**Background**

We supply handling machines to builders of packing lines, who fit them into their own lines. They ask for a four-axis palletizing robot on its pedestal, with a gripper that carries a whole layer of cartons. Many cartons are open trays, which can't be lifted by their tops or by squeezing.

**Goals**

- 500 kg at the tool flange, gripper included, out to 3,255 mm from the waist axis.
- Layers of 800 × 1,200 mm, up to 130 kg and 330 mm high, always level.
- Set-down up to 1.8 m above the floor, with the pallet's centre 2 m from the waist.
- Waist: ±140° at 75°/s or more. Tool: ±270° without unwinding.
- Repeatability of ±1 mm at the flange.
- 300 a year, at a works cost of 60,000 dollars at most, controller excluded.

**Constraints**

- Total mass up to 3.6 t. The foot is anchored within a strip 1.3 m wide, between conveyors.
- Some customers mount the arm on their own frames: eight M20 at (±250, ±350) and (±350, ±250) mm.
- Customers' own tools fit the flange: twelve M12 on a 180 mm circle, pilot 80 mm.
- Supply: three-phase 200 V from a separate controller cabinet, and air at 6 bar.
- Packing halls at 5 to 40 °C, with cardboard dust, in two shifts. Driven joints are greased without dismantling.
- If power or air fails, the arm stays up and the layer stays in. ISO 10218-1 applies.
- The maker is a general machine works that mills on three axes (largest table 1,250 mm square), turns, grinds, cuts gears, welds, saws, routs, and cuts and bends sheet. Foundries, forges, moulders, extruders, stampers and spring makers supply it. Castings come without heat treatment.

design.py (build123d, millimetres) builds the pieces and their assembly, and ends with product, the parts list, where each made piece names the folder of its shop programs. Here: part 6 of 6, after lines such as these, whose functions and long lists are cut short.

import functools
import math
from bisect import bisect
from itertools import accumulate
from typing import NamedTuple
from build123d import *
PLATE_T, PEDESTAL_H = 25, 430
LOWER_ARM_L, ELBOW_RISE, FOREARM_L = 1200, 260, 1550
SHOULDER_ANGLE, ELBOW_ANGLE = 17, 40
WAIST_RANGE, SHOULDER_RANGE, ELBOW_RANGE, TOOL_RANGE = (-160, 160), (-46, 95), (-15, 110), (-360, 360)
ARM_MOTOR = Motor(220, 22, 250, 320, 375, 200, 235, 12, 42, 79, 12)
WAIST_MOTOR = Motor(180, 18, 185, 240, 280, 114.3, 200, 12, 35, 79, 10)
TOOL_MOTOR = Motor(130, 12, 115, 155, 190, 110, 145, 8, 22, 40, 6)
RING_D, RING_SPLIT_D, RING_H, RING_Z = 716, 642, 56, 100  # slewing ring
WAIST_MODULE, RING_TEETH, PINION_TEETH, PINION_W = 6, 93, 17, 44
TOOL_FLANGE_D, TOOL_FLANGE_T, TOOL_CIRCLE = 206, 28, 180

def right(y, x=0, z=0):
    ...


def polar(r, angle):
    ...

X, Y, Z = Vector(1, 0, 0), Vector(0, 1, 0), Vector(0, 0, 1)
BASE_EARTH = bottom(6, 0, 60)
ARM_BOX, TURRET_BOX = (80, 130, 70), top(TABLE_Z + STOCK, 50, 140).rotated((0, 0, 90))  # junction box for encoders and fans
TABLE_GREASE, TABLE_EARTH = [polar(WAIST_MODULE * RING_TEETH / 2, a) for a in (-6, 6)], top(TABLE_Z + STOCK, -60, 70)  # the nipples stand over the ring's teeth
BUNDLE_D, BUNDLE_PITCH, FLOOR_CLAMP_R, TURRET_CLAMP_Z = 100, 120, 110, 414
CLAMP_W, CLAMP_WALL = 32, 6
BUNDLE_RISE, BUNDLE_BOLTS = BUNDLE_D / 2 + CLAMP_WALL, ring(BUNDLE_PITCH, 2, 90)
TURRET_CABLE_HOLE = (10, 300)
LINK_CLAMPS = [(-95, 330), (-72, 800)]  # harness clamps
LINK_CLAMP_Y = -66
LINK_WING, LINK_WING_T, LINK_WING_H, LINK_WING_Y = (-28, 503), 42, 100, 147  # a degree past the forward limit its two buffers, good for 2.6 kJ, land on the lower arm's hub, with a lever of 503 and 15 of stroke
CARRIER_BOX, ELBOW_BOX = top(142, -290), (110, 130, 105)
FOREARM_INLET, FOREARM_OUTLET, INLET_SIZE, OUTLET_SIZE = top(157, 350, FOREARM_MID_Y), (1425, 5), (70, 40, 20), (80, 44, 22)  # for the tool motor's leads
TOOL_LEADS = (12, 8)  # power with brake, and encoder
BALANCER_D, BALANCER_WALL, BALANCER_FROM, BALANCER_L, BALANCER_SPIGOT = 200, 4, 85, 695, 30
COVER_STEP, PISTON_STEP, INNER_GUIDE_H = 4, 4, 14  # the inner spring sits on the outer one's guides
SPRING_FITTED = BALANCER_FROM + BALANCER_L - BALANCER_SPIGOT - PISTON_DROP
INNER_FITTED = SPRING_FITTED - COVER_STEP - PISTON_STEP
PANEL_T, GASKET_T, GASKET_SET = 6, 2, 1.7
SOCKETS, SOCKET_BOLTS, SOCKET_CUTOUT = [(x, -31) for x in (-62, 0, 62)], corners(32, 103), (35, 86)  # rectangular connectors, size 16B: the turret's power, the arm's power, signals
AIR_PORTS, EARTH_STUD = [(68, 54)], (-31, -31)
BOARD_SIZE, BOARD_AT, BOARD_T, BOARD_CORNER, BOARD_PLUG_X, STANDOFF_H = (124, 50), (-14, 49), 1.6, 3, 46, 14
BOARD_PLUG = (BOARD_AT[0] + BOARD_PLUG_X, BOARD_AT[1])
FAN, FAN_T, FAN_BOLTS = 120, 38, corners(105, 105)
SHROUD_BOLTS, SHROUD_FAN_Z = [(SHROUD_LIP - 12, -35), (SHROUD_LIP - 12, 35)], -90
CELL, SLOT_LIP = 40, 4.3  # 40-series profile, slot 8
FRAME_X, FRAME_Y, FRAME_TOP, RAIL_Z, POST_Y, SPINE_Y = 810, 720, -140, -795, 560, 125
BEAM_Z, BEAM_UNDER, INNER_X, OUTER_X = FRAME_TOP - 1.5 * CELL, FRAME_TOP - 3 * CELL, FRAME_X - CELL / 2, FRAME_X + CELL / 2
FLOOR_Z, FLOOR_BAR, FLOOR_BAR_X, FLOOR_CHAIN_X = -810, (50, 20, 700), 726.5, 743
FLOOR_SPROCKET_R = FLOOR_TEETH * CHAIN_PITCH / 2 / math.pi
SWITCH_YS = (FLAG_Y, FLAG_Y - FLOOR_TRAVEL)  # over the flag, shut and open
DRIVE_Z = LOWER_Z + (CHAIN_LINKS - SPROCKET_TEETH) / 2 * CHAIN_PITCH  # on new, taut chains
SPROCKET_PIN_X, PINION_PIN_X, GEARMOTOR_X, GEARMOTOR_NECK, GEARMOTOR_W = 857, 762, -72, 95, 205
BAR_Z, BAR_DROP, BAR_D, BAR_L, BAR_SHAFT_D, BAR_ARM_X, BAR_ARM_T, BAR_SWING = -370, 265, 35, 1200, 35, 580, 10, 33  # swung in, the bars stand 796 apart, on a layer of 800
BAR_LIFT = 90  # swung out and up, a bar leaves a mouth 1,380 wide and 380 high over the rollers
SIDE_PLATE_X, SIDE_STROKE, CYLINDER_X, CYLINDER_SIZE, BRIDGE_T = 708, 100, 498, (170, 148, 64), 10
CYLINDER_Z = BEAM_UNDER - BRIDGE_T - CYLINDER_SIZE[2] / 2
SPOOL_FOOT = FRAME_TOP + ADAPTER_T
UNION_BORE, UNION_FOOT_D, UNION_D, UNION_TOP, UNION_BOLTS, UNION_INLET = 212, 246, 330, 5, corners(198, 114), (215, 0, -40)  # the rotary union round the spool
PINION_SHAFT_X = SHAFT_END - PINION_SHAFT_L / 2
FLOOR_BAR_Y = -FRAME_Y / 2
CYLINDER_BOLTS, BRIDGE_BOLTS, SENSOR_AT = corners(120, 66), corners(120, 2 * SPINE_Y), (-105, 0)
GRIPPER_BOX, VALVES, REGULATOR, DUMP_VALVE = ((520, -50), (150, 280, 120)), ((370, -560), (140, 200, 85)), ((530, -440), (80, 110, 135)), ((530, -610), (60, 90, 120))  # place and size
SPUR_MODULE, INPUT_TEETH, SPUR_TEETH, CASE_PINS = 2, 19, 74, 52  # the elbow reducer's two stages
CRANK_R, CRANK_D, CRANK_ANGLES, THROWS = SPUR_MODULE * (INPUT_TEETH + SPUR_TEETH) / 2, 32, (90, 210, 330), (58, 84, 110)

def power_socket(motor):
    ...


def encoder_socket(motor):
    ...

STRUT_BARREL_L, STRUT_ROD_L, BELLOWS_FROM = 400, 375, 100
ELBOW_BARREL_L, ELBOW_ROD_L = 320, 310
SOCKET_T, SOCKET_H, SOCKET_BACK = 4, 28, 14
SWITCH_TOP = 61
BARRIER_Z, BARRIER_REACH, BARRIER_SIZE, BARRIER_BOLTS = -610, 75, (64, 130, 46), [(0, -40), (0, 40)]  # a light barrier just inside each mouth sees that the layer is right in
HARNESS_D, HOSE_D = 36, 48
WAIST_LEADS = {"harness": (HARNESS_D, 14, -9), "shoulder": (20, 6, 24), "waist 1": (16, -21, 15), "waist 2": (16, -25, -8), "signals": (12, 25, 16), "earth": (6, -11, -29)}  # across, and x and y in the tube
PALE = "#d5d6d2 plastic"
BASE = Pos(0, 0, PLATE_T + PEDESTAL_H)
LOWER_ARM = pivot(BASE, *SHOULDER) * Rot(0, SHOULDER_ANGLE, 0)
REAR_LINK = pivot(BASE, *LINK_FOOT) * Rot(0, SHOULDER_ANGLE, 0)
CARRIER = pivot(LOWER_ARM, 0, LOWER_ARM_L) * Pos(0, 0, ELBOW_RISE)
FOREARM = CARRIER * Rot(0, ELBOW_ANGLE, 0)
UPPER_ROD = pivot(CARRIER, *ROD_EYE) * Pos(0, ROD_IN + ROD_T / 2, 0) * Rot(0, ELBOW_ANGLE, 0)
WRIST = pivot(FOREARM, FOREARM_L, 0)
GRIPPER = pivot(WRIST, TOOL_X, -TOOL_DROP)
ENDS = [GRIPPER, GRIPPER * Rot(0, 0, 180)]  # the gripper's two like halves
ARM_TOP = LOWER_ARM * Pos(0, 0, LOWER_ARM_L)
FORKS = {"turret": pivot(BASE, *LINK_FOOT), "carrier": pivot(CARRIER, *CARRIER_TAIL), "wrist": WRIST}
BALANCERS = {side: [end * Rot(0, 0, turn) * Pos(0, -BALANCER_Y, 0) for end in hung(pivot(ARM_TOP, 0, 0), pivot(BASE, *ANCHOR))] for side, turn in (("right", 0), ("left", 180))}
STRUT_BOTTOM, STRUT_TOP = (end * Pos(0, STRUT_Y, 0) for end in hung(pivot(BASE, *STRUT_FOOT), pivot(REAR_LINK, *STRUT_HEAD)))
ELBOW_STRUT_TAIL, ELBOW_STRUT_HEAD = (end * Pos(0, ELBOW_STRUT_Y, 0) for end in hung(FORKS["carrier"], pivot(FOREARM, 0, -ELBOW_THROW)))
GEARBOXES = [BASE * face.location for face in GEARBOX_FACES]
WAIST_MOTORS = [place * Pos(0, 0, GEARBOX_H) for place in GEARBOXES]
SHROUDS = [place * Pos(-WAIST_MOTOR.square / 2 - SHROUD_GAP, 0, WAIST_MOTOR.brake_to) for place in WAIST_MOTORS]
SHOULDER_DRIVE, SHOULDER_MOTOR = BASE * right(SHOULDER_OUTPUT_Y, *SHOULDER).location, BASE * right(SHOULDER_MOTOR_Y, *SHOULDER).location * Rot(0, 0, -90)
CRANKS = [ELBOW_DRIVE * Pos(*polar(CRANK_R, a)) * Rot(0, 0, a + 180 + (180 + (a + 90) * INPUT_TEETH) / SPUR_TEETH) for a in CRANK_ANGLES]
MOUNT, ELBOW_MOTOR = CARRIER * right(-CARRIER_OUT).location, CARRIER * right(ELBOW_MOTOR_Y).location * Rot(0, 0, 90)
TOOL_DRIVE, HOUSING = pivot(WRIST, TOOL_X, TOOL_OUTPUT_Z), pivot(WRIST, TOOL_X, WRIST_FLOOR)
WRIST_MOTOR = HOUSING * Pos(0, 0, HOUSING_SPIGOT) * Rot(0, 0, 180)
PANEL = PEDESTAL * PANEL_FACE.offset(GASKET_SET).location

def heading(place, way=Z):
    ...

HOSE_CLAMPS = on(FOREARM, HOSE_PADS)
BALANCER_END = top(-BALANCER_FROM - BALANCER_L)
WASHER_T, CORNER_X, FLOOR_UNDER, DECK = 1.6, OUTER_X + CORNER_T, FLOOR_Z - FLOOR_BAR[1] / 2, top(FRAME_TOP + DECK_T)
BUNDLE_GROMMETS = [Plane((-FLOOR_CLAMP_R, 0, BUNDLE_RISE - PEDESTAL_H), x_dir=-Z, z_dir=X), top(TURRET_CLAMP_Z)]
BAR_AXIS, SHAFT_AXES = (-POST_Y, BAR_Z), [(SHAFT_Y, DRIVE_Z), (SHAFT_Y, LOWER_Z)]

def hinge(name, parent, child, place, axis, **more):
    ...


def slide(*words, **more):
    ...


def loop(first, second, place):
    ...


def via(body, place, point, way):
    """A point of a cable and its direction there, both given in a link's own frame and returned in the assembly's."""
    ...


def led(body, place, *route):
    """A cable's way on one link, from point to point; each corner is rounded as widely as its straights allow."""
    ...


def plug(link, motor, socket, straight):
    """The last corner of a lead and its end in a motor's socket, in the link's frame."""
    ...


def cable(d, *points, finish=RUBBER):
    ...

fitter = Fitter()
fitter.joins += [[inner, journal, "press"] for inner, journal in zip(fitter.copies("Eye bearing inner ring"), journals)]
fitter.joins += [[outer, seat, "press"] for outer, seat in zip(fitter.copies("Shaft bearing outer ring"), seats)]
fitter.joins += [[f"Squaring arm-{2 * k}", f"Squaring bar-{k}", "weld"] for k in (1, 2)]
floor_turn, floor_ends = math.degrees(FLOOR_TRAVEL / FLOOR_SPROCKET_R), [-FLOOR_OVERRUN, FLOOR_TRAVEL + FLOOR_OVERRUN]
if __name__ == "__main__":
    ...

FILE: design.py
    joints = [
        hinge("waist", "base", "turret", BASE * Pos(0, 0, RING_Z + RING_H / 2), Z, range=WAIST_RANGE),
        hinge("shoulder", "turret", "lower arm", LOWER_ARM, Y, range=[limit - SHOULDER_ANGLE for limit in SHOULDER_RANGE]),
        hinge("carrier pivot", "lower arm", "carrier", ARM_TOP, Y),
        hinge("elbow", "carrier", "forearm", CARRIER, Y, range=[limit - ELBOW_ANGLE for limit in ELBOW_RANGE]),
        hinge("wrist pivot", "forearm", "wrist", WRIST, Y),
        hinge("tool", "wrist", "gripper", TOOL_DRIVE, Z, range=TOOL_RANGE),  # the hose ends on the union's stator, and stays with the wrist
        hinge("rear link pivot", "turret", "rear link", REAR_LINK, Y),
        hinge("upper rod pivot", "carrier", "upper rod", UPPER_ROD, Y),
        hinge("shoulder rotor", "turret", "shoulder rotor", SHOULDER_MOTOR, Y),
        hinge("elbow rotor", "carrier", "elbow rotor", ELBOW_MOTOR, Y),
        *(hinge(f"elbow crank {k}", "carrier", f"elbow crank {k}", place * Pos(0, 0, THROWS[1]), Y) for k, place in enumerate(CRANKS, 1)),
        hinge("tool rotor", "wrist", "tool rotor", WRIST_MOTOR, Z),
        hinge("strut pivot", "turret", "strut", STRUT_BOTTOM, Y),
        slide("strut stroke", "strut", "strut rod", STRUT_BOTTOM * Pos(0, 0, -STRUT_BARREL_L), heading(STRUT_BOTTOM)),
        hinge("elbow strut pivot", "carrier", "elbow strut", ELBOW_STRUT_TAIL, Y),
        slide("elbow strut stroke", "elbow strut", "elbow strut rod", ELBOW_STRUT_TAIL * Pos(0, 0, -ELBOW_BARREL_L), heading(ELBOW_STRUT_TAIL)),
    ]
    loops = [loop("rear link", "carrier", FORKS["carrier"]), loop("upper rod", "wrist", UPPER_ROD * Pos(FOREARM_L, 0, 0)), loop("strut rod", "rear link", STRUT_TOP), loop("elbow strut rod", "forearm", ELBOW_STRUT_HEAD)]
    couples = [
        {"follows": "shoulder rotor", "drive": "shoulder", "ratio": 192.75, "between": ["Shoulder input gear-1", "Shoulder reducer carrier-1"], "unit": True},
        *({"follows": f"elbow crank {k}", "drive": "elbow", "ratio": CASE_PINS, "between": [f"Elbow crankshaft-{k}", "Elbow reducer case-1"], "unit": True} for k in (1, 2, 3)),
        {"follows": "elbow rotor", "drive": "elbow crank 1", "ratio": -SPUR_TEETH / INPUT_TEETH, "between": ["Elbow input gear-1", "Elbow crankshaft-1"]},
        {"follows": "tool rotor", "drive": "tool", "ratio": 102.17, "between": ["Tool input gear-1", "Tool reducer carrier-1"], "unit": True},
    ]
    drives = [  # motor torque x ratio x 0.8, or the gearing's rating where that is less
        # The waist's two amplifiers bias their pinions against opposite flanks with 15% of rated torque, which takes up the backlash; above that both pull together.
        {"joint": "waist", "by": ["Waist motor stator-1", "Waist motor rotor-1"], "rated": 5500, "peak": 13000, "speed": 85, "brake": True},
        {"joint": "shoulder", "by": ["Arm motor stator-1", "Arm motor rotor-1"], "rated": 7400, "peak": 20000, "speed": 80, "brake": True},
        {"joint": "elbow", "by": ["Arm motor stator-2", "Arm motor rotor-2"], "rated": 7000, "peak": 17500, "speed": 80, "brake": True},  # with the forearm level and 500 kg in all, it holds 6,650 beyond its strut's 2,700
        {"joint": "tool", "by": ["Tool motor stator-1", "Tool motor rotor-1"], "rated": 815, "peak": 2370, "speed": 180, "brake": True},
    ]
    stops, springs = [], []
    for k, gearbox in enumerate(GEARBOXES, 1):
        joints += [hinge(f"waist {part} {k}", "turret", f"waist {part} {k}", gearbox, Z) for part in ("pinion", "rotor")]
        couples += [
            {"follows": f"waist pinion {k}", "drive": "waist", "ratio": -RING_TEETH / PINION_TEETH, "between": [f"Waist pinion-{k}", "Ring gear-1"]},
            {"follows": f"waist rotor {k}", "drive": f"waist pinion {k}", "ratio": 35, "between": [f"Waist gearbox input-{k}", f"Waist gearbox output-{k}"], "unit": True},
        ]
    for k, (side, (head, foot)) in enumerate(BALANCERS.items(), 1):
        barrel, rod = f"{side} balancer", f"{side} balancer rod"
        seat = head * BALANCER_END.offset(BALANCER_SPIGOT).location
        joints += [hinge(f"{barrel} pivot", "lower arm", barrel, head, Y), slide(f"{barrel} stroke", barrel, rod, seat, -heading(head))]
        loops.append(loop(rod, "turret", foot))
        for name, start, length in (("Balancer", 0, SPRING_FITTED), ("Inner", COVER_STEP, INNER_FITTED)):
            springs.append({"copy": f"{name} spring-{k}", "from": [barrel, tuple((seat * Pos(0, 0, start)).position)], "to": [rod, tuple((seat * Pos(0, 0, start + length)).position)]})
    for k, (end, side, half) in enumerate(zip(("front", "rear"), ("right", "left"), ENDS), 1):
        along, outward = heading(half, X), heading(half, -Y)
        joints += [
            hinge(f"{end} drive", "gripper", f"{end} drive shaft", half * Pos(0, *SHAFT_AXES[0]), -along, range=[math.degrees(at / FLOOR_SPROCKET_R) for at in floor_ends]),
            *(hinge(f"{end} pinion {n}", "gripper", f"{end} pinion shaft {n}", half * Pos(way * PINION_SHAFT_X, *SHAFT_AXES[1]), -along) for n, way in ((1, 1), (2, -1))),
            slide(f"{end} floor", "gripper", f"{end} floor", half * Pos(0, FLOOR_BAR_Y, FLOOR_Z), outward, range=floor_ends),
            hinge(f"{end} bar", "gripper", f"{end} bar", half * Pos(0, *BAR_AXIS), along, range=[-BAR_LIFT, BAR_SWING]),
            slide(f"{side} plate", "gripper", f"{side} plate", half * Pos(CYLINDER_X, 0, CYLINDER_Z), -along, range=[0, SIDE_STROKE]),
        ]
        couples += [
            *({"follows": f"{end} pinion {n}", "drive": f"{end} drive", "between": [f"Sprocket-{4 * k - 2 + n}", f"Sprocket-{4 * k - 4 + n}"], "belt": f"Chain-{2 * k - 2 + n}"} for n in (1, 2)),
            {"follows": f"{end} floor", "drive": f"{end} pinion 1", "ratio": math.radians(FLOOR_SPROCKET_R), "between": [f"Floor chain-{2 * k - 1}", f"Floor sprocket-{2 * k - 1}"]},
        ]
        drives += [
            {"joint": f"{end} drive", "by": [f"Gearmotor-{k}", f"Gearmotor output-{k}"], "rated": 35, "peak": 70, "speed": 840, "brake": True},
            {"joint": f"{end} bar", "by": [f"Rotary actuator-{k}", f"Actuator hub-{k}"], "rated": 35, "peak": 160, "speed": 90},
            {"joint": f"{side} plate", "by": [f"Side cylinder-{k}", f"Side cylinder yoke-{k}"], "rated": 630, "peak": 630, "speed": 300},
        ]
        stops += [{"joint": f"{side} plate", "at": at, "between": [f"Side cylinder yoke-{k}", f"Side cylinder-{k}"]} for at in (0, SIDE_STROKE)]
        stops += [{"joint": f"{end} floor", "at": at, "between": [f"Dog pin-{2 * k - 1}", fitter.nearest("Floor stop", half * Pos(INNER_X, -at, FLOOR_Z))]} for at in floor_ends]

    # Supply and stop circuit. The controller (3 x 200 V, 12 kVA) stands in its own cabinet, with a breaker or fuse for each rail, and its three cables plug into the panel.
    #   Left socket, 200 V from three amplifiers, each lead in one length to its motor: shoulder 48 A, 130 A peak, on 10 mm2 and 70 A contacts; waist 2 x 28 A, 85 A peak, on 6 mm2 and 40 A contacts.
    #   Middle socket, keyed otherwise, to the arm's harness: elbow as the shoulder; tool 14 A, 42 A peak, on 2.5 mm2; floor inverters 3 x 200 V 6 A; both on 40 A contacts.
    #   Earth, on the frames of both: leads to the studs of panel, base and turret, a core in every motor's lead, and one through hose and union to the gripper's box.
    #   Brakes, 24 V 6 A from the controller's brake outputs, on the power sockets' small contacts: one pair in each motor's power lead. They close when it drops.
    #   Encoders, 5 V 1 A from the servo board, right socket: one screened lead a motor, 30 contacts. The battery board holds their counts at 3.6 V.
    #   Fans, sensors and I/O, 24 V 2 A, and the fieldbus, right socket: fans at the turret's box, the rest at the gripper's I/O module.
    #   Valves, 24 V 2 A from the stop circuit's two channels, right socket: the valve terminal, and the dump valve's two solenoids.
    #   Floors: each inverter ramps its motor by the encoder, works its brake, and halts it at the shut and open switches, 6 short of the stops.
    #   Inputs of the I/O module: two switches on each swing actuator and side cylinder, two layer sensors, two light barriers, the pressure switch and the dump valve's monitor.
    #   Air, 6 bar, one 12 mm line inside harness and hose, then through union, regulator and dump valve to the valve terminal.
    #   The stop buttons on cabinet and pendant, and the gate of the cell's fence, open two contactors ahead of amplifiers and inverters, and cut the 24 V of brakes and valves.
    #   The dump valve then vents all four cylinders; the layer stays on the braked floors, between bars that are locked past centre.
    earth, blue, white = "#8fb02a plastic", "#3f66c4 plastic", "white plastic"
    (turret_x, socket_y), (arm_x, _), (signal_x, _) = SOCKETS
    socket_z, entry_z, clamp_top = PANEL_T - SOCKET_BACK, TURRET_BOX.origin.Z + 32, TURRET_CLAMP_Z + CLAMP_W / 2
    loop_r, loop_turn, loop_foot = 135, 135, BUNDLE_RISE - PEDESTAL_H  # the loop in the pedestal bends up and back through that angle, then upright again
    crest = Vector(loop_r - polar(2 * loop_r, loop_turn - 90)[0], loop_foot + loop_r)
    hollow = crest + Vector(polar(2 * loop_r, loop_turn - 90))
    twist_loop = [(crest + Vector(polar(loop_r, a - 90)), a) for a in range(0, loop_turn + 1, 45)] + [(hollow - X * loop_r, 90)]  # (x, z), and its slope there

    def behind(*point):
        """A point of the panel's back, in the base's frame."""
        return (BASE.inverse() * PANEL * Pos(point)).position

    def gathered(lead, *point):
        """From a point of the panel's back into a lead's hole in the lower clamp."""
        start, end = behind(*point), BUNDLE_GROMMETS[0].from_local_coords((*WAIST_LEADS[lead][1:], -CLAMP_W / 2))
        straight = (end - start).length ** 2 / (end - start).X / 4
        return led("base", BASE, start, start + X * straight, end - X * straight, end)

    def rising(lead, u, v, high, *route):
        """From a socket's back through the lower clamp, round the loop, up the waist tube through the upper clamp to that height, and on along a route on the turret."""
        _, x, y = WAIST_LEADS[lead]
        stations = [(Vector(CLAMP_W / 2 - FLOOR_CLAMP_R, loop_foot), 0), *twist_loop]
        free = [via("base", BASE * right(y).location, at + Vector(polar(x, a - 90)), polar(1, a)) for at, a in stations]
        return *gathered(lead, u, socket_y + v, socket_z), *free, via("turret", BASE, (x, y, clamp_top - CLAMP_W), Z), *led("turret", BASE, (x, y, clamp_top), (x, y, high), *route)

    cables = [
        cable(3, *led("base", PANEL, (*BOARD_PLUG, PANEL_T - STANDOFF_H - BOARD_T), (*BOARD_PLUG, -45), (signal_x, socket_y + 32, -45), (signal_x, socket_y + 32, socket_z))),  # battery lead
        cable(4, *led("base", PANEL, Vector(*EARTH_STUD, -2) - Y * 7.5, Vector(*EARTH_STUD, -40) - Y * 7.5, (arm_x, socket_y - 34, -40), (arm_x, socket_y - 34, socket_z)), finish=earth),  # the panel's earth
        cable(6, *led("base", BASE, pin := behind(turret_x, socket_y + 38, socket_z), (-80, pin.Y, pin.Z), (0, 69, -110), BASE_EARTH.origin + (0, 9, -2)), finish=earth),  # the base's
        cable(6, *rising("earth", arm_x, 38, 452, (-80, -29, 452), (-80, -29, 280), (-60, 61, 280), TABLE_EARTH.origin + (0, -9, 2)), finish=earth),  # the turret's
        cable(12, *rising("signals", signal_x, -20, 470, (100, 60, 470), (100, 60, entry_z), (100, 100, entry_z))),  # encoders and fans, to the turret's box
    ]
    for motor, shroud, way, lead in zip(WAIST_MOTORS, SHROUDS, (1, -1), ("waist 1", "waist 2")):  # waist motors, their encoders and fans
        fan = (BASE.inverse() * shroud * Pos(-20, -way * FAN / 2, SHROUD_FAN_Z)).position
        cables += [
            cable(16, *rising(lead, turret_x - 5, 16 - 11 * way, 476, *plug(BASE, motor, power_socket(WAIST_MOTOR), 55))),
            cable(8, *led("turret", BASE, (-15, 140 + 22 * way, entry_z), (-80, 140 + 22 * way, entry_z), (-100, 55 * way, 440), (-100, 60 * way, 540), *plug(BASE, motor, encoder_socket(WAIST_MOTOR), 35))),
            cable(4, *led("turret", BASE, (15 - 12 * way, 100, entry_z), (15 - 12 * way, 70, entry_z), (-78 - 5 * way, 70, 350), (-90 - 5 * way, 4 * way, 470), (-270, 4 * way, 470), (fan.X, 4 * way, fan.Z), fan)),
        ]
    leg_x, leg_z = TURRET_CABLE_HOLE
    box_z, clamp_y, box_front = CARRIER_BOX.origin.Z + 52, LINK_CLAMP_Y - HARNESS_D / 2 - 6, CARRIER_BOX.origin.X + ELBOW_BOX[0] / 2
    up_the_horn = (450, (-33, -10, 700), (-118, -150, 822), (-200, -165, 980))
    up_the_link = [
        *(via("rear link", REAR_LINK, (x, clamp_y, z), Z) for x, z in (LINK_CLAMPS[0], (-98, LINK_WING[1] + 30), LINK_CLAMPS[1])),
        *led("carrier", CARRIER, (-595, -160, -20), (-595, -20, box_z), (box_front - ELBOW_BOX[0], -20, box_z)),
    ]
    cables += [
        cable(20, *rising("shoulder", turret_x + 5, -25, 495, (132, 0, 495), (132, 0, leg_z), (leg_x + 9, -170, leg_z), (leg_x + 9, -370, leg_z), *plug(BASE, SHOULDER_MOTOR, power_socket(ARM_MOTOR), 120))),  # shoulder motor, through the right leg
        cable(8, *led("turret", BASE, (82, 100, entry_z), (82, -120, entry_z), (leg_x - 10, -170, leg_z), (leg_x - 10, -370, leg_z), *plug(BASE, SHOULDER_MOTOR, encoder_socket(ARM_MOTOR), 130))),
        cable(HARNESS_D, *rising("harness", arm_x, 0, *up_the_horn), *up_the_link, finish=PALE),  # the arm's harness, single cores in a sleeve, to the carrier's box
        cable(10, *rising("harness", signal_x, 12, *up_the_horn), *up_the_link),  # its signal cable joins it at the lower clamp, and runs on inside the sleeve
        cable(12, *gathered("harness", *AIR_PORTS[0], PANEL_T - 22), finish=blue),  # so does its air line
    ]
    for d, socket, y, z in ((20, power_socket, -42, 395), (8, encoder_socket, -8, 420)):  # elbow motor
        end = plug(CARRIER, ELBOW_MOTOR, socket(ARM_MOTOR), 0)[1]
        cables.append(cable(d, *led("carrier", CARRIER, (box_front, y, box_z), (-172, y, box_z), (-172, y, z), (end.X, end.Y, z), end)))

    for d, socket, straight, shift in zip(TOOL_LEADS, (power_socket, encoder_socket), (42, 34), (-8, 8)):  # tool motor, through the forearm
        gland_y, lane, inlet, outlet = 34 + 2 * shift, 66 + shift, FOREARM_INLET.origin + Y * shift, FOREARM_OUTLET[0]
        cables.append(cable(
            d, *led("carrier", CARRIER, (box_front, gland_y, box_z), (-185, gland_y, box_z), (-170, lane, 275), (-40, lane, 275)), via("forearm", FOREARM, (140, lane, 262), X),
            *led("forearm", FOREARM, *(inlet + (X - Z) * run for run in (-57, 23, 123)), (outlet - 250, 16, 30 + shift), (outlet - 45, 20, 5 + shift), (outlet - 20, -30, 5 + shift), (outlet + 10, -90, 5 + shift)),
            *led("wrist", WRIST, (40, -185, shift), (140 + 2 * shift, -185, shift), (140 + 2 * shift, -55, shift), *plug(WRIST, WRIST_MOTOR, socket(TOOL_MOTOR), straight)), finish=PALE,
        ))
    deck, (valve_x, valve_y), (air_x, air_y), (dump_x, dump_y) = DECK.origin.Z, VALVES[0], REGULATOR[0], DUMP_VALVE[0]
    (inner, outer), (near, far) = ((at - size / 2, at + size / 2) for at, size in zip(*GRIPPER_BOX))  # the walls of the gripper's box
    union_z, sensor_x, sensor_z = SPOOL_FOOT + 10, CYLINDER_X + SENSOR_AT[0], BEAM_UNDER + 20
    power, signals, air = (Vector(*polar(UNION_FOOT_D / 2, angle), union_z) for angle in (-14, -4, -28))
    cables += [
        cable(  # the tool hose
            HOSE_D, *led("carrier", CARRIER, (-305, -65, box_z), (-305, -110, box_z)), *led("carrier", CARRIER, (-155, -260, box_z), (-20, -260, box_z)),
            via("forearm", FOREARM, (110, -235, 205), (1, 0.3, -0.1)), *(via("forearm", clamp, (0, 0, HOSE_D / 2 + 6), X) for clamp in HOSE_CLAMPS),
            via("wrist", WRIST, (310, -30, 225), (1, 0, -0.3)), via("wrist", GRIPPER, (365, 0, 110), -Z), via("wrist", GRIPPER, UNION_INLET, -X),
        ),
        *(cable(d, *led("gripper", GRIPPER, start, (inner, start.Y, union_z))) for d, start in ((12, power), (10, signals))),  # from the union's rotor to the box
        cable(12, *led("gripper", GRIPPER, air, (330, air.Y - 40, union_z), (510, -310, union_z), (510, air_y + 55, union_z)), finish=blue),  # air to the regulator, the dump valve and the valves
        cable(12, *led("gripper", GRIPPER, (air_x, air_y - 55, -90), (dump_x, dump_y + 45, -90)), finish=blue),
        cable(12, *led("gripper", GRIPPER, (dump_x - 30, dump_y, -115), (valve_x + 70, dump_y, -115)), finish=blue),
        cable(8, *led("gripper", GRIPPER, (515, near, -80), (515, -270, -80), (400, -400, -80), (400, valve_y + 100, -80))),  # valves
        cable(4, *led("gripper", GRIPPER, (545, near, -90), (545, air_y + 55, -90))),  # pressure switch
        cable(6, *led("gripper", GRIPPER, (575, near, -35), (575, -300, -35), (595, dump_y + 20, -35), (dump_x + 15, dump_y + 20, -35))),  # dump valve
        cable(4, *led("gripper", GRIPPER, (inner, 12, -95), (255, 12, -95), (255, 0, -190), (sensor_x, 0, -190), (sensor_x, 0, sensor_z))),  # layer sensors
        cable(4, *led("gripper", GRIPPER, (inner, 32, -95), (255, 32, -95), (255, 32, -190), (-sensor_x, 0, -190), (-sensor_x, 0, sensor_z))),
        *(  # the side cylinders' switches
            cable(4, *led("gripper", GRIPPER, (inner, 62 + 10 * way, -95), (230, 62 + 10 * way, -95), (230, 90 + 4 * way, CYLINDER_Z), (way * 450, 110, CYLINDER_Z), (way * 450, CYLINDER_SIZE[1] / 2, CYLINDER_Z)))
            for way in (-1, 1)
        ),
        cable(4, *led("gripper", GRIPPER, (inner, -170, -126), (300, -170, -126), (200, -300, -126), (-710, -300, -126), (-710, -POST_Y, -126), (-710, -POST_Y, BAR_Z + 38))),  # the swing actuators'
        cable(4, *led("gripper", GRIPPER, (outer, 20, -110), (710, 20, -110), (710, POST_Y, -110), (710, POST_Y, BAR_Z + 38))),
    ]
    for d, shift in ((10, 0), (6, 25)):  # floor motors: power with brake, and encoder
        x, z, gland = 462 + shift, DRIVE_Z + shift, GEARMOTOR_X + GEARMOTOR_W + 140
        cables += [
            cable(d, *led("gripper", GRIPPER, (x, near, -70), (x, -270, -70), (250 + shift, -400, -45), (250 + shift, -730, -45), (gland + 70 + shift, -825, -45), (gland + 70 + shift, -825, z), (gland, -825, z))),
            cable(d, *led("gripper", GRIPPER, (x, far, -70), (x, 280 + shift, -70), (-gland - 80 - shift, 520 + shift, -110), (-gland - 80 - shift, 740, -30), (-gland - 80 - shift, 825, z), (-gland, 825, z))),
        ]
    for y, shift in zip(SWITCH_YS, (0, 8)):  # floor switches: along the rail, and up beside a post
        start, x, up = RAIL_Z + CELL + SWITCH_TOP, INNER_X - 4 - shift, 150 - POST_Y
        climb = [(FLOOR_CHAIN_X, y, start), (FLOOR_CHAIN_X, y, start + 20), (FLOOR_CHAIN_X - 14, up - math.copysign(15, up - y), start + 20), (x, up, start + 90), (x, up, -200)]
        cables += [
            cable(4, *led("gripper", ENDS[0], *climb, (x, up, -105), (x, -100 - 3 * shift, -105), (outer, -100 - 3 * shift, -105))),
            cable(4, *led("gripper", ENDS[1], *climb, (x, up, shift - 132), (-640 - shift, up, shift - 132), (-640 - shift, 3 * shift - 72, -115), (-outer, 3 * shift - 72, -115))),
        ]
    for half in ENDS:  # light barriers: up beside a post, and over the frame to the box
        for way in (-1, 1):
            x, y, z = (GRIPPER.inverse() * half * Pos(way * (INNER_X - 24), CELL / 2 - POST_Y + BARRIER_REACH, BARRIER_Z + BARRIER_SIZE[1] / 2)).position
            lane, entry = math.copysign(285, y), -45 + math.copysign(12, y)
            round_the_union = [(-250, 0.75 * lane, -60), (200, 0.75 * lane, -60), (290, math.copysign(125, y) - 50, -60), (inner, math.copysign(125, y) - 50, -60)]
            over = [(x, entry, -60), (outer, entry, -60)] if x > 0 else round_the_union
            cables.append(cable(4, *led("gripper", GRIPPER, (x, y, z), (x, y, z + 60), (x, lane, z + 60), (x, lane, -60), *over)))
    for way in (-1, 1):  # two air tubes from each valve to its cylinder
        port_y, top_z, port_z, shift = POST_Y + 60 * way, BAR_Z + 38, CYLINDER_Z - 22, 6 * way
        routes = [
            [(200, -620 + shift, -112), (-170, -620 + shift, -112), (-240, -700 + shift, -112), (-768 + shift, -700 + shift, -112), (-765, -port_y + 10, -125), (-765, -port_y + 10, top_z)],
            [(230 + shift, -540, -60), (230 + shift, -300, port_z), (-250, 25 * way, port_z), (85 - CYLINDER_X, 25 * way, port_z)],
            [(255 + shift, -480, -60), (255 + shift, -250, port_z), (300, 25 * way, port_z), (CYLINDER_X - 85, 25 * way, port_z)],
            [(640 + shift, -560, -120), (740 + shift, -200, -120), (740, port_y, -120), (740, port_y, top_z)],
        ]
        for k, route in enumerate(routes):
            x, y, z = valve_x + 35 * way, valve_y - 75 + 30 * k, deck + VALVES[1][2]
            cables.append(cable(8, *led("gripper", GRIPPER, (x, y, z), (x, y, z + 80 + 2 * shift), (route[0][0] + (50 if k == 0 else 0), route[0][1], z + 80 + 2 * shift), *route), finish=blue if k == 3 else white))

    def jaws(share):
        return {"front bar": share * BAR_SWING, "rear bar": share * BAR_SWING, "right plate": share * SIDE_STROKE, "left plate": share * SIDE_STROKE}

    def floors(share):
        return {"front drive": share * floor_turn, "rear drive": share * floor_turn}

    product = {
        "name": "Four-axis palletizing robot with layer gripper",
        "yearly": 300,
        "pieces": fitter.pieces,
        "bodies": fitter.bodies,
        "joins": fitter.joins,
        "joints": joints,
        "loops": loops,
        "couples": couples,
        "drives": drives,
        "stops": stops,
        "springs": springs,
        "tolerances": {"together": [["Forearm root", "Crank disc"]]},  # both dowels carry the strut's push: their holes are finished through the disc, screwed to the bare forearm, and the two stay a pair
        "cables": cables,  # between two links each hangs free, and is cut to the longest of its poses
        "tools": [{"on": "Tool flange-1", "at": tuple(GRIPPER.position), "payload_kg": 500}],
        "order": fitter.groups + fitter.benches[0],  # a press holds a balancer's springs while it is closed and hung, and each strut is filled once it is on its pins
        "show": [
            {"move": {"front bar": -BAR_LIFT}, "seconds": 1},
            {"move": jaws(1), "seconds": 1.4},
            {"move": {"shoulder": -12, "elbow": -22}, "seconds": 0.6},
            {"move": {"waist": -85, "tool": 85, "shoulder": 10, "elbow": -25}, "seconds": 1.6},
            {"move": {"shoulder": 38, "elbow": -10}, "seconds": 0.8},
            {"move": floors(1), "seconds": 1.6},
            {"move": {**jaws(0), "shoulder": 10, "elbow": -30}, "seconds": 0.8},
            {"move": {**floors(0), "waist": 0, "tool": 0, "shoulder": 0, "elbow": 0}, "seconds": 1.8},
        ],
        "stands": False,
        "mounted": ["Floor plate-1", *fitter.copies("Floor anchor")],  # the anchors go on 170 into the concrete
        "spec": {
            "grams": 1650000 + 900000 + 340000,
            "volts": 200,
            "mates": [["Tool flange-1", f"PCD {TOOL_CIRCLE}"]],
        },
    }
